Subject: Solar-charged robot for clearing ice from overhead lines

Hello,

We rent line-maintenance equipment to grid companies. Each winter they ask for something that keeps a conductor clear of ice without a crew on the towers. We want a solar-charged robot that travels along one conductor, removes ice and inspects the line. We need 150 a year. Hirers change often and handle the units roughly.

Our drones set it on a live line and fetch it again. Their claw closes under a round head that flares at 45 degrees from 52 to 84 mm across, with a 4 mm rim above. It needs 70 mm free below that, outside a 52 mm circle. The robot may weigh 13 kg and measure 400 mm along the line, 300 mm across and 700 mm high. The lifting point must hold five times its weight.

Most lines are 26 mm ACSR, but we meet 16 to 30 mm, on slopes up to 30 degrees. It should cross a 300 m span in half an hour. It goes out at the first glaze and works against the build-up, and it must still run on 10 mm of ice on a 26 mm line. It must not damage the strands. If power fails it must neither fall nor roll away.

The operator needs pictures of the line ahead, the line behind and the ground, over the mobile network. The robot must stop by itself before the tower fittings.

In sunshine it should stay out for 20 hours, patrolling about an eighth of that time. Conditions are -10 to +60 °C, with IP65 enclosures.

Our workshop must be able to change worn running surfaces without opening the drives.

Regards,
Rental fleet manager

---

**Grip on ice**

1. **Load cases.** At 13 kg, a 30 degree slope pulls back with 13 × 9.81 × 0.5 = 64 N. I take friction on glaze as 0.1, which is an assumption.

2. **Clamp the wire.** The robot's estimated weight of 116 N, in a V groove with 40 degree flanks, passes 116 N × 0.1 / sin 40° = 18 N on glaze. Two rollers pressing from below with 245 N raise this to 56 N. Driving one wheel would waste about half of that, so both wheels are driven.

3. **One groove for all lines.** The ribbed TPU treads line the V from 92 to 134 mm diameter. A 26 mm wire rolls at a radius of 56.6 mm. With 10 mm of ice it touches at about 66 mm, still inside the tread's 67 mm.

**Getting on and off the wire**

4. **The whole body moves.** The head hangs on the wheels, and the body slides on two 10 mm rods, 230 apart, with the rollers on its lid. A fixed body with a separate roller slide would need a second guided frame. Here the body's back plate is that frame. The price is that the lift also carries the body's weight. Lowered 80 mm, the body leaves 98 mm between the wheel rims and the panel's top edge, so the wire enters from the side. Acetal ramps lead it into the grooves.

5. **Steep panel.** The 10 W panel measures 238 × 270. Laid flat in front of the body it would make the robot at least 54 + 238 + 77 = 369 mm across, over the 300 allowed. At 24 degrees from upright it reaches only 110 mm forward.

**Removing ice without hurting strands**

6. **Shave, don't melt.** A 10 mm coat on a 26 mm wire is about 1 kg per metre. Melting it takes some 95 Wh, so a 192 Wh battery would clear two metres. A blade removes a thin layer on each run instead.

7. **Blade.** It is conductive acetal, softer than the strands. Its edge has the same V as the treads, so it lowers the wheel tracks too. A torsion spring presses it with 26 N. It can sink 16 mm below the bare wire's top, against the 15.6 mm by which 10 mm of ice lifts the wheels. It cuts one way and skids back the other.

8. **Bond.** A stainless spring strip touches bare wire before the wheels do and carries charging current past the bearings.

**Wheel drives**

9. **Motor.** The slope asks 64 N × 0.0566 m / 2 = 1.8 N·m of each wheel, before rolling drag. A 27 W worm gearmotor gives 3.2 N·m rated and 5 peak at 36 rpm, or 0.21 m/s. I trusted the worm to hold without power; it may creep, so a brake must be added.

10. **Separate wheel shaft.** If one roller, 39 mm off centre, takes the whole pinch, the wheel nearer to it carries 116 / 2 + 435 × 134 / 190 = 365 N. On the gearmotor's own 8 mm shaft, 35 mm out, that is 12.8 N·m and about 250 MPa, reversed every turn. A 15 mm stainless shaft in two 6002 bearings carries it instead. The bearings sit in a spigot that reaches into the wheel, so the near one is centred 15.5 mm from the wire and the shaft sees under 20 MPa. The gearmotor passes torque only. One stepped bore in the motor plate centres both.

**Lift and pinch**

11. **Lead screw.** A Tr10 × 2 screw at 0.5 N·m and about 31% efficiency lifts 2π × 0.5 × 0.31 / 0.002 = 490 N. Its 4 degree lead angle is self-locking at rest. The nut's yoke floats 1 mm on the guide pins, so a tilting body cannot cock it.

12. **Springs.** Two springs of 3.3 N/mm, free length 122, are fitted at 80. Clamping adds 4 mm: 2 × 3.3 × 46 = 304 N, less 58 N of body, leaves about 245 N. Ice of 10 mm adds 25.6 mm of travel, and the stop is at 32. The pinch therefore remains when the ice goes.

13. **Rollers.** They sit on a rocker and climb lumps one at a time. If one takes all 435 N, its 8 mm hardened pin sees 435 × 12.5 = 5.4 N·m, or 108 MPa. Aluminium rollers would press hard on the strands, so they are acetal, which wears first. It is the blade's conductive grade, because the rocker turns in polymer bushes and has no other bond to the line. At 60 °C their seats are about 0.08 mm loose on the bearings, but shoulders inside keep each roller between its two.

**Power, sight and sealing**

14. **Battery and electronics.** A 12.8 V, 15 Ah lithium iron phosphate pack sits low in the body, with a heater for cold charging. Three cameras, two 8 m range finders and a computer with modem are bought modules.

15. **Cables.** One 6 mm umbilical loops behind the body and follows the 135 mm of lift travel. The panel plugs in from outside.

16. **Seals.** Sponge gaskets are squeezed from 2 to 1.3 mm. A metal pad at each screw sets the gap and bonds the housings.

**Making 150 a year**

- Head, mast, foot, carriage, lid and base: milled 6061-T6. Inside corners take the cutter's radius.
- Hubs, flanges, spigots, shafts, rollers and cone: turned, with related seats cut in one chucking.
- Body shell and panel rails: 6063-T6 extrusions, cut and tapped. Lips with 1 mm of play absorb the shell's tolerance.
- Covers, tray, brackets and gaskets: laser-cut, folded where needed.
- Treads: 600 a year justify a simple two-plate aluminium mould. Both halves of the V are the same part.
- Bought: motors, bearings, rods, screw and nut, bellows, battery, cameras, glands and fasteners.

**Assembly and service**

1. Fit the mast and cone with the receiver's lead while the head is empty.
2. Fit spigots, gearmotors, lift drive and drive board.
3. Add nose, hubs, scraper, treads, flanges and ramps.
4. Fit lead screw, retainer, upper bellows and rods.
5. Build the body from its base up, and bolt on the back plate with yoke, nut and springs. Plug in every lead before closing the lid, then add the rollers.
6. Slide the body up the rods while the screw turns into its nut. Fit lower bellows and foot.
7. Plug in the umbilical, close the head and mount the panel.

For service, six screws release a wheel's cap, outer flange and both treads. With the panel off, one screw releases a roller.

**Check against the brief**

- *150 a year:* not shown. The processes above suit it, but machine hours and cost are still to be worked out.
- *Size:* met. It is 330 of 400 mm along the line over the wheels, under 250 of 300 across and about 600 of 700 high with the body lowered.
- *Mass, 13 kg:* to be weighed. My first budget was 10 kg; the pieces add up to about 11.8 kg, which leaves 1.2 for all the parts still missing.
- *Claw:* met. The head has the given form, with 82 mm clear above the mast's foot screws and 74 above the hump at the head's end, against 70.
- *Five times weight:* met by calculation. At the full 13 kg, 638 N pulls 31 mm in front of the mast's middle. If the claw holds it upright, two M5 screws share 638 × (31 + 12) / 12 = 2290 N, about 80 MPa against 210 for A2-50. To be proof-loaded.
- *16 to 30 mm lines:* met for wheels and rollers. The blade reaches them all, but its edge fits 26 mm: on a 16 mm line it leaves about 1.8 mm of ice in the wheel tracks, on 30 mm about 1 mm on top. Other sizes need blades of their own, not drawn yet.
- *30 degrees:* met on bare wire, where it asks 1.8 of 3.2 N·m and a friction of only 0.15; on thin glaze to be tested, with little to spare. The usual pinch would miss it uphill: its grip is about 54 N and the slope asks 58 N at 11.8 kg. On steep spans the robot is therefore set to cut downhill and climb back in its cleared track. There, on bare wire and thin glaze, the lift also closes 20 mm further: 2 × 3.3 × 66 − 58 = 378 N of pinch, or about 74 N of grip, but only 6 mm of travel for lumps before it backs off. On the climb the blade's skid and the rollers drag with about 26 × 0.1 + 378 × 0.02 = 10 N, the 0.02 being an assumption, so 64 N remain. Just after closing the wheels may still slip. Holding on glazed slopes is to be tested.
- *300 m in half an hour:* met at rated speed, about 23 minutes on a 26 mm line and 25 on a 16 mm one.
- *Working against build-up:* missed underneath, to be tested on top. Thin glaze should go in a few runs. A full 10 mm takes some tens of runs, more than a day of driving on a long span. An eighth of 20 hours allows three cuts, or about 1 mm off the top; the energy for faster icing must be found. Nothing scrapes the underside. A second sprung blade on the body must do so. The upper one may already take 50 of the 56 N of grip, and the rollers 245 × 0.02 = 5 N, so both must cut thinner layers, in more runs; their joint drag has to be worked out.
- *Running on 10 mm of ice:* not yet shown for an even coat, with little to spare: the springs then stand at 4 + 25.6 = 29.6 mm, and at 30 a sensor makes the lift back off. Its place must be reset to suit its switching tolerance. Uneven ice is to be tested.
- *Strands:* missed at the bonding strip, which is stainless and rubs on the wire. It needs a carbon contact, which will wear. How a flexing strip 0.38 mm thick can hold one, and how long it lasts, has to be worked out. Blade, treads and rollers are softer than the strands; what they do to them, and how fast the rollers wear, is to be tested.
- *Live line:* to be tested. On a closed coat of ice, nothing touches metal until the blade has cut down to it. The rocker is bonded only through its rollers, so it has no sure bond while they ride on ice. It needs a strap to the lid, and what sparks do to the electronics is to be worked out.
- *Power failure:* missed. On bare wire the worms and screw should hold, but the line's vibration may let them creep. Wheel and lift motors need spring-applied brakes, for which room, mass and current must be found. On a glazed 30 degree slope the usual pinch would fall just short and could let the robot slide with its wheels locked; the harder one should just hold it: to be tested at the full 13 kg, right after closing. There is no hand release, so the robot parks at 20% charge to keep enough to unclamp. That doesn't help after an electrical fault: a release that the drone can work must be added.
- *Pictures, mobile link and tower stop:* equipment provided; to be tested.
- *20 hours:* to be tested. Driving takes about 68 W without the brakes, so an eighth of the time uses 170 Wh. The battery gives 154 Wh down to its reserve and the panel must supply the rest. Non-stop it runs 2.3 hours. In the cold the pack gives less and its heater takes 10 W, all the panel's output, so I still owe a winter balance.
- *-10 to +60 °C, IP65:* missed in the heat, otherwise to be tested. In air of 60 °C the pack can't stay under its cells' usual limits, 45 °C for charging and 60 in use: it needs cells that bear more, a heat calculation and a hot cut-off.
- *Worn running surfaces:* met, by six screws a wheel and, with the panel off, one a roller; the drives stay closed.
- *Rough handling:* not shown. With the body lowered, the panel's glass hangs almost as low as the foot. I need a drop height from you to design guards.

Two further points stay open: the centre of mass lies 10 mm behind the wire and 61 below, so the robot hangs at about 9 degrees; mass must move forward. Friction in the rod bushes may cut the pinch to about 200 N just after closing, and in the same ratio the harder one to about 310. That leaves 65 N of grip on a glazed 30 degree slope, where the full 13 kg asks 64, and on the climb drag takes 9 of the 65. Easier bushes or stronger springs are needed.

The model below still lacks the brakes, the lower blade, the strip's carbon contact, the drone's release and the rocker's strap. I won't release it without all five.

design.py (build123d, millimetres) builds the pieces and their assembly, and ends with product, the parts list, where each made piece names the folder of its shop programs. Its other words: bodies: what moves as one, the first standing still; joins: how the copies of a body hold; joints: a tree, each at 0 in the pose drawn; holds_by: the pair that keeps a setting, or hand, or load; lifts_off: kept on by its weight, or free to be pulled out; stops: copies that meet at the end of a range; couples: gears, screws, belts and cables; followers: pushed along until they touch; springs: their two ends; cables: drawn only; order: each copy with the way it comes from, and how far; show: about six seconds of the product at work; stands: false if it is held, hung or bolted down; mounted: what a wall, door or bench holds; slings: cloth or cord fast to two bodies; bends: pressed aside as the other moves; yearly: how many are made in a year; spec: the ratings, loads, sizes and flows of such a product; drives: what moves each axis; unit: two parts of one bought reducer or screw; tolerances: datums, sizes and fits that matter, by piece. Part 1 of 4:

FILE: design.py
"""Solar-charged de-icing and inspection robot for one overhead conductor.

X runs along the conductor, Y along the wheel axles, Z up. The head hangs on two driven wheels. The body slides on two
rods under it: a lead screw lowers it to let the conductor in, and raises it through two springs to pinch the conductor
with two rollers on a rocker. A sprung blade trails between the wheels: on each run toward -X it shaves a layer of ice off
the conductor's top and off both wheel tracks, and it skids back on the run toward +X.
"""

import math
from collections import namedtuple
from functools import cache

from build123d import *


# ---------------------------------------------------------------- general
AXLE_Z = 419  # wheel axles above the underside of the foot
WHEELBASE = 190
WHEEL_X = (WHEELBASE / 2, -WHEELBASE / 2)
LINE_D, LINE_L = 26, 1700  # the conductor; wheels and rollers take 8 to 30, this blade 16 to 30, and a narrower one the rest
LEAD = 0.5  # lead-in chamfer of seats and pilots
PLAY, TIGHT, SNUG = 0.04, 0.02, 0.01  # off a pilot's diameter, off the bore of a press fit, interference of a ball bearing's seats
GASKET_T, GASKET_GAP, GASKET_STOP = 2, 1.3, {3: 5.5, 4: 7}  # silicone sponge, free and squeezed; each screw draws metal onto a pad of that diameter
CORD, GROOVE_W, GROOVE_DEEP = 1.5, 2.2, 1.15  # O-rings and their grooves
PITCH = {2: 0.4, 3: 0.5, 4: 0.7, 5: 0.8, 6: 1, 8: 1, 10: 0.75, 12: 1.5, 16: 1.5}  # ISO metric; from M8 on the fine threads of sensors, sockets and glands
CLEAR = {2: 2.4, 3: 3.4, 4: 4.5, 5: 5.5, 6: 6.6}  # ISO 273, medium
SINK = {3: (6, 3.3), 4: (7.5, 4.3), 5: (9, 5.3)}  # counterbores for ISO 4762 heads
DOWEL_D, DOWEL_L = 4, 10  # ISO 2338
GROMMET_BORE, GROMMET_L = 2.2, 5
GLAND = (16, 11.5, 18, 20, 6)  # thread, clear bore, spanner size, height, thread length; it passes an XT30 plug
UMBILICAL_D, SENSOR_LEAD_D, PANEL_LEAD_D, SENSOR_LEAD_X = 6, 3, 3.5, (-3.5, 0, 3.5)
PIN_D, PIN_L, PIN_THREAD, PIN_SEAT = 8, 35, 10, 7.97  # the h6 pins of scraper, rocker and rollers, and the holes that they are pressed into
PIN_HEAD = (12, 1.5)  # each is pressed in from behind until its head bottoms in a counterbore
PIN_END, PIN_WASHER = -12.5, (5.3, 10, 1)  # the y of the washer at their free ends, and its sizes
AXLE_SHORT = 0.5  # the rollers' pins end short of it, so that the screw clamps inner rings and spacer
# The conductor hums in the wind, so every thread takes medium threadlocker.

# ---------------------------------------------------------------- wheel; y counts from the conductor's plane
FLANGE_D, WHEEL_W, RIM_T = 140, 46, 2
LINE_DROP, GROOVE_ANGLE = 65, 40  # the conductor's middle under the axles; each flank of the V, from upright
TREAD_D, ROOT_D, SEAT_D = 134, 92, 82  # the tread lines the V almost to its rim, so that it still bears on 10 mm of ice
TREAD_LIP, TREAD_SQUEEZE, TREAD_BED = 3, 0.3, [(44, 3), (62, 18.2), (67, 20.5)]
TREAD_RIBS, NOTCH_W, NOTCH_DEEP = 36, 4, 1.2
DISH_D, DISH_Y, DISH_KNEE, DISH_R = 85, -6, (47, 14.5), 8  # floor of the dish, and the bend of its wall
WEB_Y, HUB_Y, BOSS_D, HUB_ROOM_D = -3, (-7, 5), 30, 78
CAP_D, CAP_Y, CAP_WALL, CAP_EDGE = 68, -13.5, 1.3, 1.5
WHEEL_PCD, WHEEL_SCREWS = 52, 6
SHAFT_D, COLLAR_D, SHAFT_Y = 15, 20, (-6.7, 33.7)
KEY_B, KEY_L, KEY_Y, KEY_T1, KEY_T2 = 5, 10, -0.5, 3, 2.3  # DIN 6885 A
CLIP_GROOVE_D, CLIP_T, CLIP_SLOT = 14.3, 1, 1.1  # DIN 471, 15 x 1
WASHER_D, WASHER_T = 18, 1.6  # ISO 7093, M6
WHEEL_BEARING = (15, 32, 9)  # 6002-2RS
BEARING_Y, SPACER_T = (11, 22.5), 2.5
BEARING_END = BEARING_Y[1] + WHEEL_BEARING[2]
SEAL_D, SEAL_W = 30, 5  # shaft seal 20 x 30 x 5
SPIGOT_Y, SPIGOT_NOSE_D, SPIGOT_FLANGE_D, SPIGOT_FLANGE_Y, PILOT_D = 5.6, 42, 76, 14, 40
REGISTER_D, REGISTER_PLAY, REGISTER_LEAD = 38, 0.02, 0.3  # the step on the spigot's end that centres the motor plate
SPIGOT_RING_D = 66
SPIGOT_SCREWS = [(x * 14.5, y * 25) for x in (1, -1) for y in (1, -1)]

# ---------------------------------------------------------------- head; heights count from the axles
HEAD_L, HEAD_TOP, HEAD_BOTTOM, HEAD_R, HEAD_EDGE = 310, 55, -84, 10, 1
HEAD_Y, FLOOR_Y, PAD_Y, RIM_Y = 26, 29, 29.5, 69.5  # front face, inner floor, motor pads, rear rim
HUMP_X, HUMP_TOP, HUMP_R = -114, (70, 81), (4, 17)  # its top slopes up to the head's end
WALL_SIDE, WALL_TOP, WALL_BOTTOM, ROOM_R = 4, 10, 6, 5
TOP_POCKETS, TOP_POCKET_Y, TOP_POCKET_DEEP = ((44, 88), (94, 122), (128, 144)), (38, 57), 5
COVER_T, BOSS_R, COVER_BOSS_R = 1.9, 4.5, 5.5
COVER_STEP = (1, 6)  # both ends step in toward the cover
COVER_BOSSES = [(s * x, z) for s in (1, -1) for x, z in ((58, -79), (149, -66), (149, -12))] + [(149, 32), (-149, 38), (-137, 70.5)]
COVER_SCREWS = COVER_BOSSES + [(19, -78.5), (-19, -78.5), (105, -78.5), (-105, -78.5), (125, 50.5), (70, 50.5), (14, 50.5), (-45, 50.5), (-104, 50.5)]
VENT_AT = (HUMP_X, 52, 63.5)
HEAD_GLAND_AT = (-77, 59.5, HEAD_BOTTOM)
RAMP_X, RAMP_T, RAMP_H, RAMP_Y, RAMP_TIP = WHEELBASE / 2, 10, 21, (37, 56), (24, -74)  # from behind the rods' front to the wheels' rims, clear of 10 mm of ice
RAMP_SCREW_Y, RAMP_BOSS = 48, (89, 13)
BOARD_Y, BOARD_T = 42, 1.6
DRIVE_BOARD = [(-22, -20), (-22, 36), (-46, 36), (-46, 43), (-98, 43), (-98, 35), (-43, -20)]
DRIVE_BOARD_SCREWS = [(-27, -10), (-27, 24.5), (-57, 30.5)]
DRIVE_SOCKETS = {"umbilical": (-80, 34.5), "bus": (-66.5, 36.5), "front wheel": (-42, 32), "rear wheel": (-26, 11), "lift": (-46, 25), "receiver": (-64, 13)}

# ---------------------------------------------------------------- wheel motor: worm gearbox 58 x 40 with a brushless motor 36 x 50
GEARBOX, GEARBOX_END, CAN_D, CAN_L = (58, 40, 33), 18, 36, 50
GEARBOX_BOSS, BOSS_PLAY = (13, 1), 0.01  # the output shaft's bush, h7, stands out of the gearbox's face and into the motor plate
MOTOR_SHAFT_D, MOTOR_SHAFT_L, MOTOR_FLAT, MOTOR_FLAT_L = 8, 15, 7, 12
MOTOR_SCREWS, MOTOR_THREAD = [(x, y * 15) for x in (13, -35) for y in (1, -1)], 6
MOTOR_TILT, SOCKET_AT = 45, -52
PLATE_T, PLATE_EDGE, PLATE_BORE = 5.8, 6.5, 28
RING_ROOM, SHAFT_ROOM = 0.2, 0.5  # from the plate to the bearing's outer ring and the pilot's shoulder; to the wheel shaft's end
PLATE_SINK = (8.5, 4.4)  # the gearbox's ISO 7380 heads lie clear of the spigot, and bear flat so that only the boss centres it
MOTOR_Y = PAD_Y + PLATE_T
DRIVE_BORE_L, DRIVE_RELIEF = 14.5, (9, 3.5)  # the broach runs out into the relief
ROUND_BORE_Y = MOTOR_Y - MOTOR_SHAFT_L + MOTOR_FLAT_L - 0.4  # where the D of the wheel shaft's bore begins

# ---------------------------------------------------------------- lift
ROD_X, ROD_Y, ROD_D = 115, 41, 10
ROD_SOCKET, ROD_STUD, ROD_FOOT, ROD_BOSS = 14, 10, 21, (18, 30)
SCREW_Y, SCREW_D, SCREW_LEAD, SCREW_L = 56, 10, 2, 280  # Tr10 x 2, ISO 2904; its lower end is free
SCREW_BEARING, SCREW_BOSS, LOCK_NUT = (8, 22, 11), (48, 14), (13, 4)  # 30/8-2RS, held on the screw by a thin nut M8 x 1
RETAINER, RETAINER_SCREW_X = (44, 27, 4), 17
COUPLING_D, COUPLING_L, COUPLING_HUB = 20, 22, 8  # Oldham
COUPLING_Z = HEAD_BOTTOM + SCREW_BEARING[2] + LOCK_NUT[1] + 1
LIFT_D, LIFT_GEARS, LIFT_CAN, LIFT_L, LIFT_OFF, LIFT_PCD = 37, 24, 34.5, 67, 7, 31  # the 37 mm gearmotor's face: six M3, and the shaft set off midway between two of them
LIFT_SHAFT_D, LIFT_SHAFT_L, LIFT_FLAT, LIFT_BOSS = 6, 21, 5.5, (12, 6)
LIFT_Z = -34  # the gearmotor's face
MOUNT_W, MOUNT_FLOOR, MOUNT_H, MOUNT_Y, MOUNT_SCREW, POST_Y = 58, 4, 13, (30, 66), (24, 4), 40
NUT_D, NUT_FLANGE, NUT_SCREW_X, NECK_L = 14, (28, 4), 11, 8  # a neck of the nut's diameter takes each cuff of the bellows
BELLOWS_D, BELLOWS_CUFF, BELLOWS_GRIP, BELLOWS_WALL, BELLOWS_FOLDS = 26, (18, 6), 0.5, 0.5, (26, 18)  # the cuffs are stretched on and squeezed in
BREATHER_D = 2  # in the upper bellows; the lower one breathes through the foot
YOKE, YOKE_Z, YOKE_FLOAT = (100, 26, 10), 38, 1  # its underside above the body's, and its play on the guide pins
GUIDE_X, GUIDE_D, GUIDE_STOP_D, GUIDE_TAPER, GUIDE_THREAD, GUIDE_WASHER = 28, 8, 14, 20, 10, (5.3, 15, 1)
SPRING_SEAT_D, SPRING_SEAT_H = 20.5, 3  # a boss on the yoke centres each spring's lower end, and the guide pin's head its upper end
SPRING_D, SPRING_WIRE, SPRING_COILS, SPRING_FREE = 27, 2.8, 11.5, 122
# The springs' travel on the bare conductor, at the tight sensor and at their stop; 10 mm of ice adds 25.6 to the first.
PINCH, TIGHT_PINCH, YIELD = 4, 30, 32  # less the body's weight they press the rollers with 245, 420 and 435 N

# ---------------------------------------------------------------- mast
MAST_W, MAST_D, MAST_H, MAST_WEB, MAST_FLANGE, MAST_R = 44, 24, 95, 10, 5, 3.5
MAST_FOOT, MAST_FOOT_T = (76, 30), 8
MAST_SCREWS = [(x * 31, y * 8.5) for x in (1, -1) for y in (1, -1)]
MAST_LUG, MAST_WAY, MAST_RING_D, MAST_DOWEL_X = (22, 39, 16), 6, 7, 14  # the way passes a 4-pole SH plug, 5 x 2.8
CONE_D, CONE_FOOT_D, CONE_H, CONE_RIM = 84, 52, 20, 4
CONE_ROOM, CONE_SCREW_X, CONE_RING_D = (40, 7.5), 13, 42
RADOME_D, RADOME_T, RADOME_PCD = 68, 3, 53
RECEIVER = (34, 7)

# ---------------------------------------------------------------- nose and scraper; the scraper's x and z count from its pivot
NOSE_W, NOSE_Y, NOSE_Z, NOSE_TIP = 44, 12.5, (-49.5, 65), (18, -28)
NOSE_LOBE = [(-22, -16, 6), (-28, -25, 8), (-28, -37, 8)]  # round the pivot
NOSE_SCREWS = [(14, 50), (-14, 50), (0, -44)]
PIVOT_AT = (-19, -30)  # low, so that a step under the skid lifts the arm and can't draw it in
ARM_SWING = (-25.5, 14.5)  # the edge can sink 16 below the bare conductor's top, which is more than 10 mm of ice lifts the wheels, and rise 11 over a sleeve
ARM_T, ARM_W, ARM_FLOOR, ARM_X = 1.52, 24.6, -8.5, (-16, 34.5)
ARM_CHEEK = [(ARM_X[1], -3, 2), (17, 8, 5), (16, 23.5, 7), (-8, 23.5, 6), (ARM_X[0], -3, 5)]
ARM_WINDOW = [(8, -3, 1.5), (25, -3, 1.5), (8, 8, 1.5)]
BLADE_EDGE, BLADE_LEAN, BLADE_RISE = 42, 5, 20  # the edge's crown; the face that cuts, from upright; the slope of the skid behind it
BLADE_W, BLADE_L, BLADE_TIP, BLADE_WING = 45, 30, 4, (-18, 3)  # along and across the skid, from the edge's crown
SHANK_W, SHANK_X, SHANK_T, BLADE_GULLET, BLADE_SCREW_X = 18, (16, 52), 9.5, (6.6, 3.5), (21, 29)
STRIP_T, STRIP_W, STRIP_R, STRIP_ROOT, STRIP_DIP, STRIP_TOE = 0.38, (15, 6), 2, -7, 17, (9, 45)  # widths at root and heel; the toe's length and slope
STRIP_SCREWS = [(-11.5, y * 4.5) for y in (1, -1)]
COIL_WIRE, COIL_R, COIL_TURNS, COIL_PITCH, COIL_LEG, COIL_DIP, COIL_LEAN = 2.5, 6, 6, 2.7, 18, 5, 55
STOP_D, STOP_L, STOP_UP = 6, 40, 14  # ISO 8734; how far up the spring's leg it bears

# ---------------------------------------------------------------- foot
FOOT_T, FOOT_ARM_Y = 12, (63, 76)
FOOT_BOSS_D, FOOT_BOSS_H, FOOT_LOBE_D, FOOT_EYE_Y = 22, 31, 20, 58
FOOT_Z = FOOT_BOSS_H
FOOT_PAD, FOOT_SHOULDER, FOOT_EDGE, FOOT_RIB, FOOT_GRUB_Z = (24, 44), (28, 55), 2, (64, 20), (-7, -16)
FLAG_AT, FLAG_D, FLAG_L, FLAG_UP = (22, 61), 6, 40, 28  # the pin that the open sensor sees

# ---------------------------------------------------------------- carriage; heights count from the body's underside
BODY_Z = 111
CARRIAGE_W, CARRIAGE_H, CARRIAGE_Y, CARRIAGE_R, CARRIAGE_WEB = 246, 148, (33, 56), 24, 4
SLEEVE_X, SLEEVE_Z, SLEEVE_NOTCH_Y = 104, (18, 125), 49
BEAM_GROOVE = (98, 136, 4, 1)  # half its length, its height above the underside, width, depth
BEAM_H, SILL_H, BAY_X, LUG_W, LUG_Y, SCREW_WAY = 20, 8, 98, 80, 68, 30
ROD_BUSH = (10, 12, 12, 15)  # bore, outside, length, flange; polymer, for an H7 hole and an h8 shaft
WINDOWS = ((-38, 44, 34, 120), (-77, -28, 16, 120), (58, 77, 16, 82), (52, 77, 88, 120))
SENSOR_D, SENSOR_L, SENSOR_Y, SENSOR_GAP, SENSOR_LUG = 8, 27, 61, 1.5, (6, 16)  # all three look sideways at what passes them, so ice can't hold it off

# ---------------------------------------------------------------- body
BOX_L, BOX_W, BOX_R = 180, 91, 4
BOX_Y = CARRIAGE_Y[0] - BOX_W / 2
BASE_T, BASE_LIP, SHELL_H, LID_T, LID_LIP, LID_EDGE = 8, 3, 107, 6, 4, 1.5
SHELL_Z = BASE_T + GASKET_GAP
LID_Z = SHELL_Z + SHELL_H + GASKET_GAP
WALL_END, WALL_LONG, POST, POST_SCREW, LIP_PLAY = 5, 3, 12, 5.5, 1  # the lips leave room for the extrusion's tolerance
HANG_X, HANG_Z, HANG_DOWEL_Z = BOX_L / 2 - POST_SCREW, (28, 84), 56
BOX_SCREWS = [(s * HANG_X, BOX_Y + t * (BOX_W / 2 - POST_SCREW)) for s in (1, -1) for t in (1, -1)]
GLAND_X, GLAND_Z, CHARGE_AT, PANEL_SOCKET_AT = 64, 101, (0, 44), (-17, 44)
PANEL_SOCKET, PANEL_PLUG = (10, 13, 3, 12), (12.5, 19, 24)  # M8 to IEC 61076-2-104: rear thread, flange across and high, tail; the angled plug's body, bend and arm
RIB_X, RIB_T, RIB_H, RIB_SCREW_Y = 72, 8, 13, (-12, 2, 16)
TOE_L, TOE_W = 13, 12
TOE_SCREW = (BOX_Y - BOX_W / 2 - TOE_L / 2, BASE_T / 2)
BASE_POCKETS, LID_POCKET, LID_RIM, SKIN = ((-46, 27),), (28, 76), 9, 3
SWITCH_AT, SWITCH_D = (-47, -29), 16
AERIAL, AERIAL_AT = (30, 8, 22), (65, 25)

POD_W, POD_L, POD_H, POD_CORNER, POD_FLANGE, POD_EDGE = 50, 58, 24, 10, 4, 1
POD_SCREWS = [(x * 19, y * 23) for x in (1, -1) for y in (1, -1)]
POD_Y, POD_Z, DOWN_POD_AT = -25, 86, (57, -23)
POD_ROOM, POD_BAYS, BAY_R, POD_LEAD, LEAD_WAY = (26, 50, 7), (42, 30, 17), 3.5, 19, 7  # a deeper bay on each side of the room lightens the pod
POD_EYES = ((11, 21, 16), (-11.5, 18, 13))  # lens and lamp: place, window, aperture
PANE_T, PANE_PLAY, PANE_BEZEL, CAMERA_SCREW_X = 2, 0.3, 0.8, 9
FINDER_W, FINDER_TIP, FINDER_SCREW, FINDER_Y = 24, 7, 23, 17
FINDER_EYES = ((8.5, 13, 9), (-8.5, 13, 9))
FINDER_ROOM, FINDER_LEAD = (18, 35, 17), 10

BATTERY, BATTERY_LEAD, PAD, PAD_X, PAD_GAP = (146, 68, 66), (-77, -14.5, 45), (20, 50, 6.35), 58, 4.5
COLLAR_T, COLLAR_GRIP, COLLAR_Z = 12, 1, 24  # the foam collar round the pack
PILLAR_H, PILLARS = 75, [(x * 80, BOX_Y + y * 24.5) for x in (1, -1) for y in (1, -1)]
TRAY, TRAY_NOTCH, STANDOFF_H = (168, 72, 2.28), (12, 40), 6
TRAY_Z = BASE_T + BASE_LIP + PILLAR_H
POWER_BOARD, POWER_BOARD_AT = (88, 70), (27, BOX_Y)
POWER_BOARD_SCREWS = [(-24, -31), (40, -31), (22, 31), (-40, 31)]
POWER_SOCKETS = {"battery": (-36, -26), "pack": (-40, -10), "umbilical": (-28, 19), "bus": (-27, 31), "computer": (-30, 6), "switch": (-40, -0.5), "charge": (-14, -30.5), "panel": (14, -31),
                 "open sensor": (18.5, 10.5), "clamp sensor": (28.5, 10.5), "tight sensor": (38.5, 10.5)}
PLUG_H, SIDE_PLUG, POWER_PLUG = 8, (7, 2.5), (8, 3)  # a mated plug above its board; the reach and height of a side-entry PH, and of an XT30's mouth
BOARD_HOLE = 3.2  # for M3
COMPUTER, COMPUTER_AT, COMPUTER_SCREWS = (48, 40, 8), (-46, -2), [(x * 20, y * 16) for x in (1, -1) for y in (1, -1)]

# ---------------------------------------------------------------- pinch rollers
ROLLER_X, ROLLER_Z, ROLLER_W, ROLLER_ROOT_D, ROLLER_R, ROLLER_D = 39, 303, 28, 32, 22, 40
ROLLER_BEARING, ROLLER_BORE = (8, 22, 7), 19  # 608-2RS
ROCKER_Z, ROCKER_Y, ROCKER_EAR, AXLE_BOSS_D = 288, (16, 25), 11, 12
ROCKER_STOP, ROCKER_STOP_L, ROCKER_SLACK = 16, 20, 3.2  # the stop pin under the pivot, and its room each way
CARRIER_W, CARRIER_T, CARRIER_FOOT = 20, 22.8, (48, 9)
CARRIER_SCREW, CARRIER_DOWEL = (18.5, -4), (18.5, 6.5)
GUIDE_BUSH = (8, 10, 10, 15)  # like the rods' bushes
SEAT_W, SEAT_Y, SEAT_H = 52, (-14, 14), 6
SEAT_Z = BODY_Z + LID_Z + LID_T + SEAT_H

# ---------------------------------------------------------------- solar panel
PANEL_W, PANEL_H, PANEL_T, PANEL_TILT, PANEL_TOP = 238, 270, 15, 24, (-54, 331)
RAIL_FACE, RAIL_LIP, RAIL_WALL, RAIL_BACK, RAIL_BACK_T, LAMINATE_T = 13, 1.5, 2, 17, 4, 4
LAMINATE, GLUE_BED = (232, 264), 1  # it lies against the frame's lip; silicone fills 1 all round and 1 behind it
RAIL_SCREW, CORNER_SCREW, CORNER_T = 12, 30, 1.52
BRACKET_T, BRACKET_FLANGE, BRACKET_SPINE, BRACKET_SCREW_X = 2.28, 22, 19, 59

LINE_Z = AXLE_Z - LINE_DROP
GROOVE_APEX = LINE_DROP - LINE_D / 2 / math.sin(math.radians(GROOVE_ANGLE))
ROLLING_R = LINE_DROP - LINE_D / 2 * math.sin(math.radians(GROOVE_ANGLE))
LIFT_DOWN = FOOT_Z - BODY_Z
LIFT_TOUCH = LINE_Z - LINE_D / 2 - ROLLER_Z - ROLLER_ROOT_D / 2
LIFT_UP = AXLE_Z + HEAD_BOTTOM - RAMP_H - BODY_Z - CARRIAGE_H  # 55; an 8 mm conductor is clamped at 49
SPRING_L = CARRIAGE_H - BEAM_H - YOKE_Z - YOKE[2]
ROCKER_SWING = math.degrees(2 * math.asin(ROCKER_SLACK / 2 / ROCKER_STOP))
PANEL_MID = (PANEL_TOP[0] - PANEL_H / 2 * math.sin(math.radians(PANEL_TILT)), PANEL_TOP[1] - PANEL_H / 2 * math.cos(math.radians(PANEL_TILT)))

UP, DOWN, BACK, FRONT, RIGHT, LEFT = (0, 0, 1), (0, 0, -1), (0, 1, 0), (0, -1, 0), (1, 0, 0), (-1, 0, 0)
ON, UNDER = (Align.CENTER, Align.CENTER, Align.MIN), (Align.CENTER, Align.CENTER, Align.MAX)
SIDES = (1, -1)


# ================================================================ features that many pieces share
# kind: drilled, flat (flat-bottomed), reamed, bored or tapped. lead: the 45 degree chamfer or countersink at the mouth.
Holes = namedtuple("Holes", "name spots way d depth kind through lead", defaults=("drilled", False, 0))


def tap_runout(d):
    """How much deeper than its thread a blind hole is drilled."""
    return 2 * PITCH[d]


def drill(groups):
    for holes in groups:
        with Locations(*[Plane(spot, z_dir=holes.way) for spot in holes.spots]):
            Cylinder(holes.d / 2, holes.depth, align=ON, mode=Mode.SUBTRACT)
            if holes.kind == "tapped" and not holes.through:
                Cylinder((holes.d - PITCH[holes.d]) / 2, holes.depth + tap_runout(holes.d), align=ON, mode=Mode.SUBTRACT)
            if holes.lead:
                Cone(holes.d / 2 + holes.lead, holes.d / 2, holes.lead, align=ON, mode=Mode.SUBTRACT)


def counterbored(name, spots, way, m, depth, deep=None):
    return [Holes(name, spots, way, CLEAR[m], depth, through=True), Holes(name + " heads", spots, way, SINK[m][0], deep or SINK[m][1], "flat")]


def at_y(y):
    """The upright plane at y, seen from the front: its normal points to -y."""
    return Plane.XZ.offset(-y)


def on_circle(d, count, start=0):
    return [(d / 2 * math.cos(a), d / 2 * math.sin(a)) for a in (math.radians(start + 360 * k / count) for k in range(count))]


def turned(point, degrees):
    c, s = math.cos(math.radians(degrees)), math.sin(math.radians(degrees))
    return point[0] * c - point[1] * s, point[0] * s + point[1] * c


def outline(points):
    """A polygon through (x, y) or (x, y, corner radius)."""
    with BuildSketch() as flat:
        with BuildLine():
            Polyline(*[p[:2] for p in points], close=True)
        make_face()
        for x, y, radius in (p for p in points if len(p) == 3):
            fillet(flat.vertices().sort_by_distance((x, y, 0))[0], radius)
    face = flat.sketch.face()
    return Sketch([face if face.normal_at().Z > 0 else -face])


def span(x0, x1, y0, y1, radius=0):
    corner = (radius,) if radius else ()
    return outline([(x0, y0, *corner), (x1, y0, *corner), (x1, y1, *corner), (x0, y1, *corner)])


def mirrored(points):
    """The right half of an outline, from the bottom up, completed by its left half."""
    return points + [(-p[0], *p[1:]) for p in reversed(points)]


def lathe(points):
    """A body of revolution about Z through (radius, z)."""
    with BuildPart() as body:
        revolve(Plane.XZ * outline(points), Axis.Z)
    return body.part


def ring(bore, outside, width):
    with BuildPart() as body:
        Cylinder(outside / 2, width, align=ON)
        Cylinder(bore / 2, width, align=ON, mode=Mode.SUBTRACT)
    return body.part


def sheet(flat, thickness):
    with BuildPart() as plate:
        extrude(flat, thickness, dir=UP)
    return plate.part


def pierced(flat, *groups):
    """An outline less groups of (diameter, places)."""
    with BuildSketch() as blank:
        add(flat)
        for d, spots in groups:
            with Locations(*spots):
                Circle(d / 2, mode=Mode.SUBTRACT)
    return blank.sketch


def gasket_stops(m, spots, plane):
    """A pad round each screw, as high as the squeezed gasket; left bare, it also bonds the two pieces."""
    with Locations(*[plane.location * Pos(spot) for spot in spots]):
        Cylinder(GASKET_STOP[m] / 2, GASKET_GAP, align=ON)


def round_stops(m, spots):
    """A gasket's holes for these pads."""
    return GASKET_STOP[m] + 0.3, spots


# ================================================================ wheel
WHEEL_SPOTS = on_circle(WHEEL_PCD, WHEEL_SCREWS)
OUTER_FLANGE_HOLES = [Holes("wheel screws", [(*p, DISH_Y) for p in WHEEL_SPOTS], UP, CLEAR[4], WEB_Y - DISH_Y, through=True)]
HUB_HOLES = [Holes("wheel screws", [(*p, WEB_Y) for p in WHEEL_SPOTS], UP, 4, HUB_Y[1] - WEB_Y, "tapped", True)]
HUB_CAP_HOLES = counterbored("wheel screws", [(*p, CAP_Y) for p in WHEEL_SPOTS], UP, 4, DISH_Y - CAP_Y)
SPIGOT_HOLES = [Holes("spigot screws", [(*p, HEAD_Y) for p in SPIGOT_SCREWS], DOWN, 4, 8.2, "tapped")]
SHAFT_END_HOLE = Holes("end screw", [(0, 0, SHAFT_Y[0])], UP, 6, 12, "tapped")

OUTER_FLANGE_DISH = [(FLANGE_D / 2 - RIM_T, -WHEEL_W / 2), (DISH_KNEE[0], -DISH_KNEE[1], DISH_R), (DISH_D / 2, DISH_Y), (BOSS_D / 2, DISH_Y)]
FLANGE_CONE = [*TREAD_BED, (FLANGE_D / 2, WHEEL_W / 2 - RIM_T), (FLANGE_D / 2, WHEEL_W / 2)]
OUTER_FLANGE_BACK = [(BOSS_D / 2, WEB_Y - LEAD), (BOSS_D / 2 + LEAD, WEB_Y), *[(r, -y) for r, y in FLANGE_CONE]]


def make_outer_flange():
    with BuildPart() as flange:
        add(lathe(OUTER_FLANGE_DISH + OUTER_FLANGE_BACK))
        drill(OUTER_FLANGE_HOLES)
    return flange.part


def make_wheel_hub():
    """The black inner flange, with the tread's seat and the keyed hub."""
    boss, bore = (BOSS_D - PLAY) / 2, SHAFT_D / 2 + 0.01
    with BuildPart() as hub:
        add(lathe([(bore, HUB_Y[0]), (boss - LEAD, HUB_Y[0]), (boss, HUB_Y[0] + LEAD), (boss, WEB_Y), (SEAT_D / 2 - LEAD, WEB_Y), (SEAT_D / 2, WEB_Y + LEAD), (SEAT_D / 2, TREAD_LIP),
                   *FLANGE_CONE, (FLANGE_D / 2 - RIM_T, WHEEL_W / 2), DISH_KNEE, (HUB_ROOM_D / 2, HUB_Y[1], 2), (bore + LEAD, HUB_Y[1]), (bore, HUB_Y[1] - LEAD)]))
        extrude(Plane.XY.offset(HUB_Y[0]) * span(0, SHAFT_D / 2 + KEY_T2, -KEY_B / 2, KEY_B / 2), HUB_Y[1] - HUB_Y[0], mode=Mode.SUBTRACT)
        drill(HUB_HOLES)
    return hub.part


def on_flank(r, under=0.0):
    """A point of the V's flank, or that far under it along the axle."""
    return r, (r - GROOVE_APEX) * math.tan(math.radians(GROOVE_ANGLE)) + under


@cache
def make_tread():
    """One flank of the V, in polyurethane; the wheel screws squeeze the lips of both, and so they carry the torque.

    The V wedges the conductor, which raises the grip by half, and the ribs' edges key into ice.
    """
    root, rim, lip = ROOT_D / 2, TREAD_D / 2, TREAD_LIP + TREAD_SQUEEZE
    with BuildPart() as notch:
        section = [on_flank(root + 2, -1), on_flank(rim + 1, -1), on_flank(rim + 1, NOTCH_DEEP / 4), on_flank(TREAD_BED[1][0], NOTCH_DEEP), on_flank(root + 2, NOTCH_DEEP)]
        extrude(Plane.XZ * outline(section), NOTCH_W / 2, both=True)
    with BuildPart() as tread:
        add(lathe([(SEAT_D / 2, 0), (root, 0), on_flank(root), on_flank(rim), *reversed(TREAD_BED[1:]), (TREAD_BED[0][0] + TREAD_SQUEEZE, lip), (SEAT_D / 2, lip)]))
        with PolarLocations(0, TREAD_RIBS, 180 / TREAD_RIBS):
            add(notch.part, mode=Mode.SUBTRACT)
    return tread.part


def make_hub_cap():
    inside = CAP_Y + CAP_WALL
    with BuildPart() as cap:
        add(lathe([(0, CAP_Y), (CAP_D / 2 - CAP_EDGE, CAP_Y), (CAP_D / 2, CAP_Y + CAP_EDGE), (CAP_D / 2, DISH_Y), (BOSS_D / 2 + LEAD, DISH_Y), (BOSS_D / 2, DISH_Y - LEAD), (BOSS_D / 2, inside), (0, inside)]))
        drill(HUB_CAP_HOLES)
    return cap.part


def flatted(d, across):
    """A round with one flat, at +x."""
    with BuildSketch() as section:
        Circle(d / 2)
        add(span(across - d / 2, d, -d, d), mode=Mode.SUBTRACT)
    return section.sketch


def make_wheel_shaft():
    """Keyed for the hub; the collar runs in the seal; the D bore takes the gearmotor's shaft."""
    r, seat, clip = SHAFT_D / 2, (WHEEL_BEARING[0] + SNUG) / 2, BEARING_END
    with BuildPart() as shaft:
        add(lathe([(0, SHAFT_Y[0]), (r - LEAD, SHAFT_Y[0]), (r, SHAFT_Y[0] + LEAD), (r, HUB_Y[1]), (COLLAR_D / 2, HUB_Y[1]), (COLLAR_D / 2, BEARING_Y[0] - LEAD), (COLLAR_D / 2 - LEAD, BEARING_Y[0]),
                   (seat, BEARING_Y[0]), (seat, clip), (CLIP_GROOVE_D / 2, clip), (CLIP_GROOVE_D / 2, clip + CLIP_SLOT), (seat, clip + CLIP_SLOT), (seat, SHAFT_Y[1] - 0.3), (seat - 0.3, SHAFT_Y[1]), (0, SHAFT_Y[1])]))
        drill([SHAFT_END_HOLE, Holes("motor shaft", [(0, 0, SHAFT_Y[1])], DOWN, MOTOR_SHAFT_D + 0.2, SHAFT_Y[1] - ROUND_BORE_Y, lead=0.3),
               Holes("relief", [(0, 0, SHAFT_Y[1] - DRIVE_BORE_L)], DOWN, *DRIVE_RELIEF)])
        extrude(Plane.XY.offset(SHAFT_Y[1]) * flatted(MOTOR_SHAFT_D + PLAY, MOTOR_FLAT + PLAY), -DRIVE_BORE_L, mode=Mode.SUBTRACT)
        with BuildSketch(Plane.YZ.offset(r - KEY_T1)):
            with Locations((0, KEY_Y)):
                SlotOverall(KEY_L, KEY_B, rotation=90)
        extrude(amount=KEY_T1, mode=Mode.SUBTRACT)
    return shaft.part


def make_bearing_spacer():
    return ring(SHAFT_D + 0.1, COLLAR_D, SPACER_T)


def ring_groove(bore, plane):
    """The groove of a face O-ring, sunk against the plane's normal."""
    with Locations(plane.offset(-GROOVE_DEEP)):
        add(ring(bore, bore + 2 * GROOVE_W, GROOVE_DEEP), mode=Mode.SUBTRACT)


def make_bearing_spigot():
    """Reaches into the wheel, and holds the shaft's seal and both bearings. Its pilot sits in the head's wall, and the step behind it centres the motor plate."""
    end, pilot, seat = BEARING_END - 0.1, (PILOT_D - PLAY) / 2, (WHEEL_BEARING[1] - SNUG) / 2
    shoulder, step = PAD_Y - RING_ROOM, (REGISTER_D - REGISTER_PLAY) / 2
    with BuildPart() as spigot:
        add(lathe([(SEAL_D / 2 + LEAD, SPIGOT_Y), (SPIGOT_NOSE_D / 2 - 1, SPIGOT_Y), (SPIGOT_NOSE_D / 2, SPIGOT_Y + 1), (SPIGOT_NOSE_D / 2, SPIGOT_FLANGE_Y, 1), (SPIGOT_FLANGE_D / 2 - 1, SPIGOT_FLANGE_Y),
                   (SPIGOT_FLANGE_D / 2, SPIGOT_FLANGE_Y + 1), (SPIGOT_FLANGE_D / 2, HEAD_Y), (pilot, HEAD_Y), (pilot, shoulder - LEAD), (pilot - LEAD, shoulder),
                   (step, shoulder), (step, end - REGISTER_LEAD), (step - REGISTER_LEAD, end), (seat + LEAD, end), (seat, end - LEAD),
                   (seat, BEARING_Y[0]), (SEAL_D / 2, BEARING_Y[0]), (SEAL_D / 2, SPIGOT_Y + LEAD)]))
        ring_groove(SPIGOT_RING_D, Plane.XY.offset(HEAD_Y))
        drill(SPIGOT_HOLES)
    return spigot.part


def motor_plate_outline(grown=0.0):
    corners = [p for p in SPIGOT_SCREWS + MOTOR_SCREWS if abs(p[1]) > GEARBOX[1] / 2 or p[0] < -GEARBOX_END]
    with BuildSketch() as flat:
        add(outline(sorted(corners, key=lambda p: math.atan2(p[1], p[0]))))
        offset(amount=PLATE_EDGE + grown)
    return flat.sketch


REGISTER_DEEP, PLATE_WEB = BEARING_END + RING_ROOM - PAD_Y, MOTOR_Y - SHAFT_Y[1] - SHAFT_ROOM
GEARBOX_SPOTS = [(*p, PLATE_T) for p in MOTOR_SCREWS]
MOTOR_PLATE_HOLES = [
    Holes("gearbox screws", GEARBOX_SPOTS, DOWN, CLEAR[4], PLATE_T, through=True),
    Holes("gearbox screw heads", GEARBOX_SPOTS, DOWN, *PLATE_SINK, "flat"),
    Holes("spigot screws", [(*p, PLATE_T) for p in SPIGOT_SCREWS], DOWN, CLEAR[4], PLATE_T, through=True),
    Holes("spigot register", [(0, 0, PLATE_T)], DOWN, REGISTER_D, REGISTER_DEEP, "bored", lead=REGISTER_LEAD),
    Holes("circlip room", [(0, 0, PLATE_T)], DOWN, PLATE_BORE, PLATE_T - PLATE_WEB, "flat"),
    Holes("boss seat", [(0, 0, 0)], UP, GEARBOX_BOSS[0] + BOSS_PLAY, PLATE_WEB, "bored", True, REGISTER_LEAD),
]


def motor_plate_blank():
    """Notched where the motor stands proud of its gearbox."""
    with BuildSketch() as blank:
        add(motor_plate_outline())
        add(span(-GEARBOX[0], GEARBOX_END - GEARBOX[0] + 1, -CAN_D / 4, CAN_D / 4, 1), mode=Mode.SUBTRACT)
    return blank.sketch


def make_motor_plate():
    """The gearbox lies on z = 0. One stepped bore takes its boss and the spigot's end, so both shafts are in line; the register's floor shuts the bearings in."""
    with BuildPart() as plate:
        extrude(motor_plate_blank(), PLATE_T)
        drill(MOTOR_PLATE_HOLES)
    return plate.part


# ================================================================ head
MOTOR_TURN = (MOTOR_TILT, 180 - MOTOR_TILT)  # both motors point down and inward


def head_outline(step=0):
    half, slope = HEAD_L / 2 - step, (HUMP_TOP[1] - HUMP_TOP[0]) / (HEAD_L / 2 + HUMP_X)
    return outline([(-half, HEAD_BOTTOM, HEAD_R), (half, HEAD_BOTTOM, HEAD_R), (half, HEAD_TOP, HEAD_R), (HUMP_X, HEAD_TOP, ROOM_R), (HUMP_X, HUMP_TOP[0], HUMP_R[0]), (-half, HUMP_TOP[1] - step * slope, HUMP_R[1])])


@cache
def head_room():
    """The hollow, between the bosses for the rods, the lead screw, the mast and the cover."""
    half, floor, roof = HEAD_L / 2 - WALL_SIDE, HEAD_BOTTOM + WALL_BOTTOM, HEAD_TOP - WALL_TOP
    with BuildSketch() as room:
        add(outline([(-half, floor), (half, floor), (half, roof), (HUMP_X - WALL_BOTTOM, roof, 3), (HUMP_X - WALL_BOTTOM, HUMP_TOP[0] - 2.5), (-half, HUMP_TOP[1] - 5.5, HUMP_R[1] - WALL_SIDE)]))
        with Locations(*COVER_BOSSES):
            Circle(COVER_BOSS_R, mode=Mode.SUBTRACT)
        add(span(-SCREW_BOSS[0] / 2, SCREW_BOSS[0] / 2, HEAD_BOTTOM - ROOM_R, HEAD_BOTTOM + SCREW_BOSS[1], 3), mode=Mode.SUBTRACT)
        for s in SIDES:
            add(span(s * ROD_X - ROD_BOSS[0] / 2, s * ROD_X + ROD_BOSS[0] / 2, HEAD_BOTTOM, HEAD_BOTTOM + ROD_BOSS[1], 3), mode=Mode.SUBTRACT)
            add(span(s * RAMP_BOSS[0], s * ROD_X, HEAD_BOTTOM, HEAD_BOTTOM + RAMP_BOSS[1], 3), mode=Mode.SUBTRACT)
            add(span(s * MAST_LUG[0], s * MAST_LUG[1], HEAD_TOP - MAST_LUG[2], HEAD_TOP, 3), mode=Mode.SUBTRACT)
        offset(amount=-ROOM_R)
        offset(amount=ROOM_R)  # every inside corner takes the cutter's radius
    return room.sketch


def round_wheel(k, point):
    """A point of a motor plate, in the head's x and z."""
    x, z = turned(point, MOTOR_TURN[k])
    return WHEEL_X[k] + x, z


MOUNT_POSTS = [(s * MOUNT_SCREW[0], LIFT_Z + MOUNT_SCREW[1]) for s in SIDES]
SPIGOT_SPOTS = [round_wheel(k, p) for k in (0, 1) for p in SPIGOT_SCREWS]
HEAD_HOLES = [
    Holes("spigot seats", [(x, HEAD_Y, 0) for x in WHEEL_X], BACK, PILOT_D, PAD_Y - HEAD_Y, "bored", True, LEAD),
    Holes("nose screws", [(x, HEAD_Y, z) for x, z in NOSE_SCREWS], BACK, 4, 9, "tapped"),
    Holes("spigot screws", [(x, HEAD_Y, z) for x, z in SPIGOT_SPOTS], BACK, CLEAR[4], PAD_Y - HEAD_Y, through=True),
    Holes("cover screws", [(x, RIM_Y + GASKET_GAP, z) for x, z in COVER_SCREWS], FRONT, 3, 7, "tapped"),
    Holes("lift mount screws", [(x, POST_Y, z) for x, z in MOUNT_POSTS], FRONT, 4, 8.5, "tapped"),
    Holes("board screws", [(x, BOARD_Y, z) for x, z in DRIVE_BOARD_SCREWS], FRONT, 3, 7.5, "tapped"),
    Holes("mast screws", [(x, ROD_Y + y, HEAD_TOP) for x, y in MAST_SCREWS], DOWN, 5, 9.5, "tapped"),
    Holes("mast dowels", [(s * MAST_DOWEL_X, ROD_Y + MAST_D / 4, HEAD_TOP) for s in SIDES], DOWN, DOWEL_D - TIGHT, DOWEL_L / 2, "reamed", lead=0.3),
    Holes("receiver lead", [(0, ROD_Y, HEAD_TOP)], DOWN, MAST_WAY, WALL_TOP, through=True),
    Holes("rod sockets", [(s * ROD_X, ROD_Y, HEAD_BOTTOM) for s in SIDES], UP, ROD_D + 0.02, ROD_SOCKET, "bored", lead=LEAD),
    Holes("rod studs", [(s * ROD_X, ROD_Y, HEAD_BOTTOM + ROD_SOCKET) for s in SIDES], UP, 6, ROD_STUD + 1.5, "tapped"),
    Holes("screw bearing seat", [(0, SCREW_Y, HEAD_BOTTOM)], UP, SCREW_BEARING[1] - SNUG, SCREW_BEARING[2], "bored", lead=LEAD),
    Holes("lead screw", [(0, SCREW_Y, HEAD_BOTTOM)], UP, SCREW_BEARING[1] - 4, SCREW_BOSS[1], "flat", True),
    Holes("retainer screws", [(s * RETAINER_SCREW_X, SCREW_Y, HEAD_BOTTOM) for s in SIDES], UP, 4, 9.2, "tapped"),
    Holes("ramp screws", [(s * RAMP_X, RAMP_SCREW_Y, HEAD_BOTTOM) for s in SIDES], UP, 4, 8.7, "tapped"),
    Holes("gland", [HEAD_GLAND_AT], UP, GLAND[0], WALL_BOTTOM + 1, "tapped", True),
    Holes("vent", [VENT_AT], LEFT, 4, WALL_BOTTOM + 1.5, "tapped", True),
]

@cache
def make_head_housing():
    with BuildPart() as head:
        extrude(at_y(HEAD_Y) * head_outline(), RIM_Y - COVER_STEP[1] - HEAD_Y, dir=BACK)
        chamfer(head.faces().sort_by(Axis.Y)[0].edges(), HEAD_EDGE)
        extrude(at_y(RIM_Y) * head_outline(COVER_STEP[0]), COVER_STEP[1], dir=FRONT)
        gasket_stops(3, COVER_SCREWS, at_y(RIM_Y + GASKET_GAP))
        extrude(at_y(FLOOR_Y) * head_room(), RIM_Y - FLOOR_Y, dir=BACK, mode=Mode.SUBTRACT)
        for x, turn in zip(WHEEL_X, MOTOR_TURN):
            extrude(at_y(FLOOR_Y) * (Location((x, 0), turn) * motor_plate_outline()), PAD_Y - FLOOR_Y, dir=BACK)
        for spots, top in ((MOUNT_POSTS + NOSE_SCREWS[2:], POST_Y), (DRIVE_BOARD_SCREWS, BOARD_Y)):
            with BuildSketch(at_y(FLOOR_Y)):
                with Locations(*spots):
                    Circle(BOSS_R)
            extrude(amount=top - FLOOR_Y, dir=BACK)
        for x0, x1 in TOP_POCKETS:
            extrude(Plane.XY.offset(HEAD_TOP) * span(x0, x1, *TOP_POCKET_Y, 3.5), -TOP_POCKET_DEEP, mode=Mode.SUBTRACT)
        drill(HEAD_HOLES)
    return head.part


def head_cover_blank():
    return pierced(head_outline(COVER_STEP[0]), (CLEAR[3], COVER_SCREWS))


def make_head_cover():
    return sheet(head_cover_blank(), COVER_T)


def head_gasket_blank():
    with BuildSketch() as blank:
        add(pierced(head_outline(COVER_STEP[0]), round_stops(3, COVER_SCREWS)))
        add(head_room(), mode=Mode.SUBTRACT)
    return blank.sketch


def make_head_gasket():
    return sheet(head_gasket_blank(), GASKET_T)


def drive_board_blank():
    """Seen from the cover's side, where its parts stand."""
    return pierced(outline([(-x, z, 1) for x, z in DRIVE_BOARD]), (BOARD_HOLE, [(-x, z) for x, z in DRIVE_BOARD_SCREWS]))


def make_drive_board():
    return sheet(drive_board_blank(), BOARD_T)


LIFT_Y = SCREW_Y - LIFT_OFF
LIFT_THREADS = [(x, y - LIFT_OFF) for x, y in on_circle(LIFT_PCD, 6)]
LIFT_SCREWS = [(x, y) for x, y in LIFT_THREADS if y < 0]  # the two beside the shaft lie over the coupling and stay empty
LIFT_MOUNT_HOLES = [
    Holes("gearmotor screws", [(x, SCREW_Y + y, 0) for x, y in LIFT_SCREWS], DOWN, CLEAR[3], MOUNT_FLOOR, through=True),
    Holes("gearmotor boss", [(0, SCREW_Y, 0)], DOWN, LIFT_BOSS[0] + 0.1, MOUNT_FLOOR, through=True, lead=LEAD),
    *counterbored("mount screws", [(s * MOUNT_SCREW[0], MOUNT_Y[1], MOUNT_SCREW[1]) for s in SIDES], FRONT, 4, MOUNT_Y[1] - POST_Y, 8),
]


def make_lift_mount():
    """The lift motor stands on z = 0, between two cheeks that are screwed to the head's posts."""
    inner = LIFT_D / 2 + 0.5
    with BuildPart() as mount:
        extrude(Plane.XY.offset(-MOUNT_FLOOR) * outline(mirrored([(inner - 3.5, MOUNT_Y[0], 2), (inner - 3.5, POST_Y, 3.5), (MOUNT_W / 2, POST_Y), (MOUNT_W / 2, MOUNT_Y[1])])), MOUNT_H)
        extrude(span(-inner, inner, FLOOR_Y, RIM_Y), MOUNT_H, mode=Mode.SUBTRACT)
        drill(LIFT_MOUNT_HOLES)
    return mount.part


RETAINER_HOLES = [
    Holes("retainer screws", [(s * RETAINER_SCREW_X, 0, -RETAINER[2]) for s in SIDES], UP, CLEAR[4], RETAINER[2], through=True),
    Holes("lead screw", [(0, 0, 0)], DOWN, SCREW_D + 1, RETAINER[2] + NECK_L, through=True),
    Holes("inner ring relief", [(0, 0, 0)], DOWN, SCREW_BEARING[1] - 5, 1, "flat"),
]


def make_bearing_retainer():
    """Hangs under z = 0. It carries the lead screw's pull by the bearing's outer ring, and its neck takes the bellows."""
    with BuildPart() as retainer:
        extrude(span(-RETAINER[0] / 2, RETAINER[0] / 2, -RETAINER[1] / 2, RETAINER[1] / 2, 8), -RETAINER[2])
        Cylinder(NUT_D / 2, RETAINER[2] + NECK_L, align=UNDER)
        chamfer(retainer.edges().group_by(Axis.Z)[0], LEAD)
        drill(RETAINER_HOLES)
    return retainer.part


RAMP_HOLES = counterbored("ramp screw", [(RAMP_SCREW_Y, HEAD_BOTTOM - RAMP_H, RAMP_T / 2)], BACK, 4, RAMP_H, 8.5)


def make_landing_ramp():
    """Leads a conductor that slides up the rods past the head's underside into the groove; its heel is the body's upper stop.

    Its x and y are the head's y and z.
    """
    heel = HEAD_BOTTOM - RAMP_H
    with BuildPart() as ramp:
        extrude(outline([(RAMP_Y[0], heel, 2), (RAMP_Y[1], heel, 2), (RAMP_Y[1], HEAD_BOTTOM), (HEAD_Y, HEAD_BOTTOM, 1.6), (HEAD_Y, RAMP_TIP[1]), RAMP_TIP, (RAMP_TIP[0], HEAD_BOTTOM + 2, 5)]), RAMP_T)
        drill(RAMP_HOLES)
    return ramp.part


# ================================================================ mast
MAST_SEALS = {UP: [(0, 0, 0)], DOWN: [(x, 0, MAST_H) for x in (0, CONE_SCREW_X, -CONE_SCREW_X)]}  # round the lead, and round both screws that enter the cone
MAST_HOLES = [
    Holes("foot screws", [(*p, 0) for p in MAST_SCREWS], UP, CLEAR[5], MAST_FOOT_T, through=True),
    Holes("dowels", [(s * MAST_DOWEL_X, MAST_D / 4, 0) for s in SIDES], UP, DOWEL_D + 0.03, DOWEL_L / 2 + 0.5, "reamed", lead=0.3),
    Holes("cone screws", [(s * CONE_SCREW_X, 0, MAST_H) for s in SIDES], DOWN, 5, 13.5, "tapped"),
    *[Holes("receiver lead", [(0, 0, z)], way, MAST_WAY, MAST_H / 2, through=True) for z, way in ((0, UP), (MAST_H, DOWN))],
    *[Holes("O-ring seat", spots, way, MAST_RING_D + 2 * GROOVE_W - 0.4, GROOVE_DEEP, "flat") for way, spots in MAST_SEALS.items()],
]


def make_mast():
    """An H section on a foot: the drone lifts the robot by it."""
    with BuildPart() as mast:
        extrude(span(-MAST_FOOT[0] / 2, MAST_FOOT[0] / 2, -MAST_FOOT[1] / 2, MAST_FOOT[1] / 2, 4), MAST_FOOT_T)
        column = [(MAST_W / 2 + MAST_R + 1, 0), (MAST_W / 2 + MAST_R + 1, MAST_FOOT_T), (MAST_W / 2, MAST_FOOT_T, MAST_R), (MAST_W / 2, MAST_H)]
        extrude(at_y(0) * outline(mirrored(column)), MAST_D / 2, both=True)
        for s in SIDES:
            extrude(at_y(s * MAST_WEB / 2) * span(MAST_FLANGE - MAST_W / 2, MAST_W / 2 - MAST_FLANGE, MAST_FOOT_T + 2, MAST_H - 3, MAST_R), MAST_D, dir=(0, s, 0), mode=Mode.SUBTRACT)
        drill(MAST_HOLES)
    return mast.part


RADOME_SPOTS = on_circle(RADOME_PCD, 4, 45)
CONE_SEAT = CONE_H - RADOME_T
CONE_FLOOR = CONE_SEAT - CONE_ROOM[1]
CONE_HOLES = [
    *counterbored("cone screws", [(s * CONE_SCREW_X, 0, CONE_FLOOR) for s in SIDES], DOWN, 5, CONE_FLOOR),
    Holes("radome screws", [(*p, CONE_SEAT) for p in RADOME_SPOTS], DOWN, 3, 6, "tapped"),
]


def make_mast_cone():
    """The flared head that the drone's claw grips; the positioning receiver lies in it."""
    seat = RADOME_D / 2 + 0.1
    with BuildPart() as cone:
        add(lathe([(MAST_WAY / 2, 0), (CONE_FOOT_D / 2, 0), (CONE_D / 2, CONE_H - CONE_RIM), (CONE_D / 2, CONE_H - 1.5), (CONE_D / 2 - 1.5, CONE_H), (seat + LEAD, CONE_H), (seat, CONE_H - LEAD), (seat, CONE_SEAT),
                   (CONE_ROOM[0] / 2, CONE_SEAT), (CONE_ROOM[0] / 2, CONE_FLOOR), (MAST_WAY / 2, CONE_FLOOR)]))
        ring_groove(CONE_RING_D, Plane.XY.offset(CONE_SEAT))
        drill(CONE_HOLES)
    return cone.part


def radome_blank():
    with BuildSketch() as round_lid:
        Circle(RADOME_D / 2)
    return pierced(round_lid.sketch, (CLEAR[3], RADOME_SPOTS))


def make_radome():
    return sheet(radome_blank(), RADOME_T)


# ================================================================ nose and scraper
STOP_AT = turned((-COIL_R - COIL_WIRE / 2 - STOP_D / 2, STOP_UP), -COIL_LEAN)
STOP_SPOT = tuple(p + q for p, q in zip(PIVOT_AT, STOP_AT))
NOSE_GRIP = 8.5  # metal under the screws' heads


def pin_heads(spots, back, short=0.0):
    """The counterbores in a back face whose floors set how far the pins stand out."""
    return Holes("pin heads", [(x, back, z) for x, z in spots], FRONT, PIN_HEAD[0] + 0.5, back - PIN_END - short - PIN_L, "flat")


NOSE_HOLES = [
    *counterbored("nose screws", [(x, NOSE_Y, z) for x, z in NOSE_SCREWS], BACK, 4, HEAD_Y - NOSE_Y, HEAD_Y - NOSE_Y - NOSE_GRIP),
    Holes("pivot", [(PIVOT_AT[0], NOSE_Y, PIVOT_AT[1])], BACK, PIN_SEAT, HEAD_Y - NOSE_Y, "reamed", True, 0.3),
    Holes("stop pin", [(STOP_SPOT[0], NOSE_Y, STOP_SPOT[1])], BACK, STOP_D - TIGHT, HEAD_Y - NOSE_Y, "reamed", True, 0.3),
    pin_heads([PIVOT_AT], HEAD_Y),
]


def make_nose():
    """Stands between the wheels and carries the scraper; hollowed from behind, where it sits on the head with bare metal."""
    half, tip = NOSE_W / 2, NOSE_TIP[0] / 2
    with BuildPart() as nose:
        extrude(at_y(NOSE_Y) * outline([(tip, NOSE_Z[0], 5), (half, NOSE_TIP[1], 10), (half, NOSE_Z[1], 2), (-half, NOSE_Z[1], 2), *NOSE_LOBE, (-tip, NOSE_Z[0], 5)]), HEAD_Y - NOSE_Y, dir=BACK)
        chamfer(nose.faces().sort_by(Axis.Y)[0].edges(), HEAD_EDGE)
        extrude(at_y(NOSE_Y + SKIN) * span(4 - half, half - 4, 8, 43, ROOM_R), HEAD_Y - NOSE_Y, dir=BACK, mode=Mode.SUBTRACT)
        drill(NOSE_HOLES)
    return nose.part


ARM_SPOTS = [(x, 0) for x in BLADE_SCREW_X] + STRIP_SCREWS


def arm_cheek():
    """One side of the scraper's channel, with the pivot, a window that sheds slush, and the slot in which the stop pin ends its swing."""
    reach, start = math.hypot(*STOP_AT), math.degrees(math.atan2(STOP_AT[1], STOP_AT[0]))
    slack = math.degrees(0.1 / reach)
    with BuildSketch() as cheek:
        add(outline([(ARM_X[0], ARM_FLOOR - ARM_T), (ARM_X[1], ARM_FLOOR - ARM_T), *ARM_CHEEK]))
        add(outline(ARM_WINDOW), mode=Mode.SUBTRACT)
        Circle(PIN_D / 2 + 0.125, mode=Mode.SUBTRACT)
        with BuildLine(mode=Mode.PRIVATE) as path:
            CenterArc((0, 0), reach, start - ARM_SWING[1] + slack, ARM_SWING[1] - ARM_SWING[0] - 2 * slack)
        SlotArc(path.edge(), STOP_D + 0.2, mode=Mode.SUBTRACT)
    return cheek.sketch


def make_scraper_arm():
    half = ARM_W / 2
    with BuildPart() as arm:
        with BuildSketch(Plane.YZ):
            add(span(-half, half, ARM_FLOOR - ARM_T, 2 * ARM_W, 2 * ARM_T))
            add(span(ARM_T - half, half - ARM_T, ARM_FLOOR, 3 * ARM_W, ARM_T), mode=Mode.SUBTRACT)
        extrude(amount=2 * ARM_X[1], both=True)
        extrude(at_y(0) * arm_cheek(), ARM_W, both=True, mode=Mode.INTERSECT)
        drill([Holes("screws", [(*p, ARM_FLOOR) for p in ARM_SPOTS], DOWN, CLEAR[3], ARM_T)])
    return arm.part


LINE_UNDER = LINE_DROP - LINE_D / 2 + PIVOT_AT[1]  # the conductor's top under the pivot
SHANK_TOP = ARM_FLOOR + SHANK_T


def on_blade(x, z, *radius):
    """A point of the arm's side view in the blade's own x and z, which count along and across the skid from the edge's crown."""
    return (*turned((x - BLADE_EDGE, z + LINE_UNDER), -BLADE_RISE), *radius)


def blade_notch():
    """The section of the skid's channel. Seen along the conductor, the edge is the treads' V with the conductor's radius at its root."""
    shortened = math.cos(math.radians(BLADE_RISE - BLADE_LEAN)) / math.cos(math.radians(BLADE_LEAN))
    root, flank = LINE_D / 2 / shortened, math.atan(math.tan(math.radians(GROOVE_ANGLE)) / shortened)
    apex = root / math.sin(flank) - root
    foot = apex - BLADE_W / math.tan(flank)
    return outline([(-BLADE_W, foot), (BLADE_W, foot), (0, apex, root)])


BLADE_SPOTS = [on_blade(x, SHANK_TOP) for x in BLADE_SCREW_X]
BLADE_DOWN = turned((0, -1), -BLADE_RISE)
BLADE_HOLES = [Holes("blade screws", [(x, 0, z) for x, z in BLADE_SPOTS], (BLADE_DOWN[0], 0, BLADE_DOWN[1]), CLEAR[3], SHANK_T, through=True)]
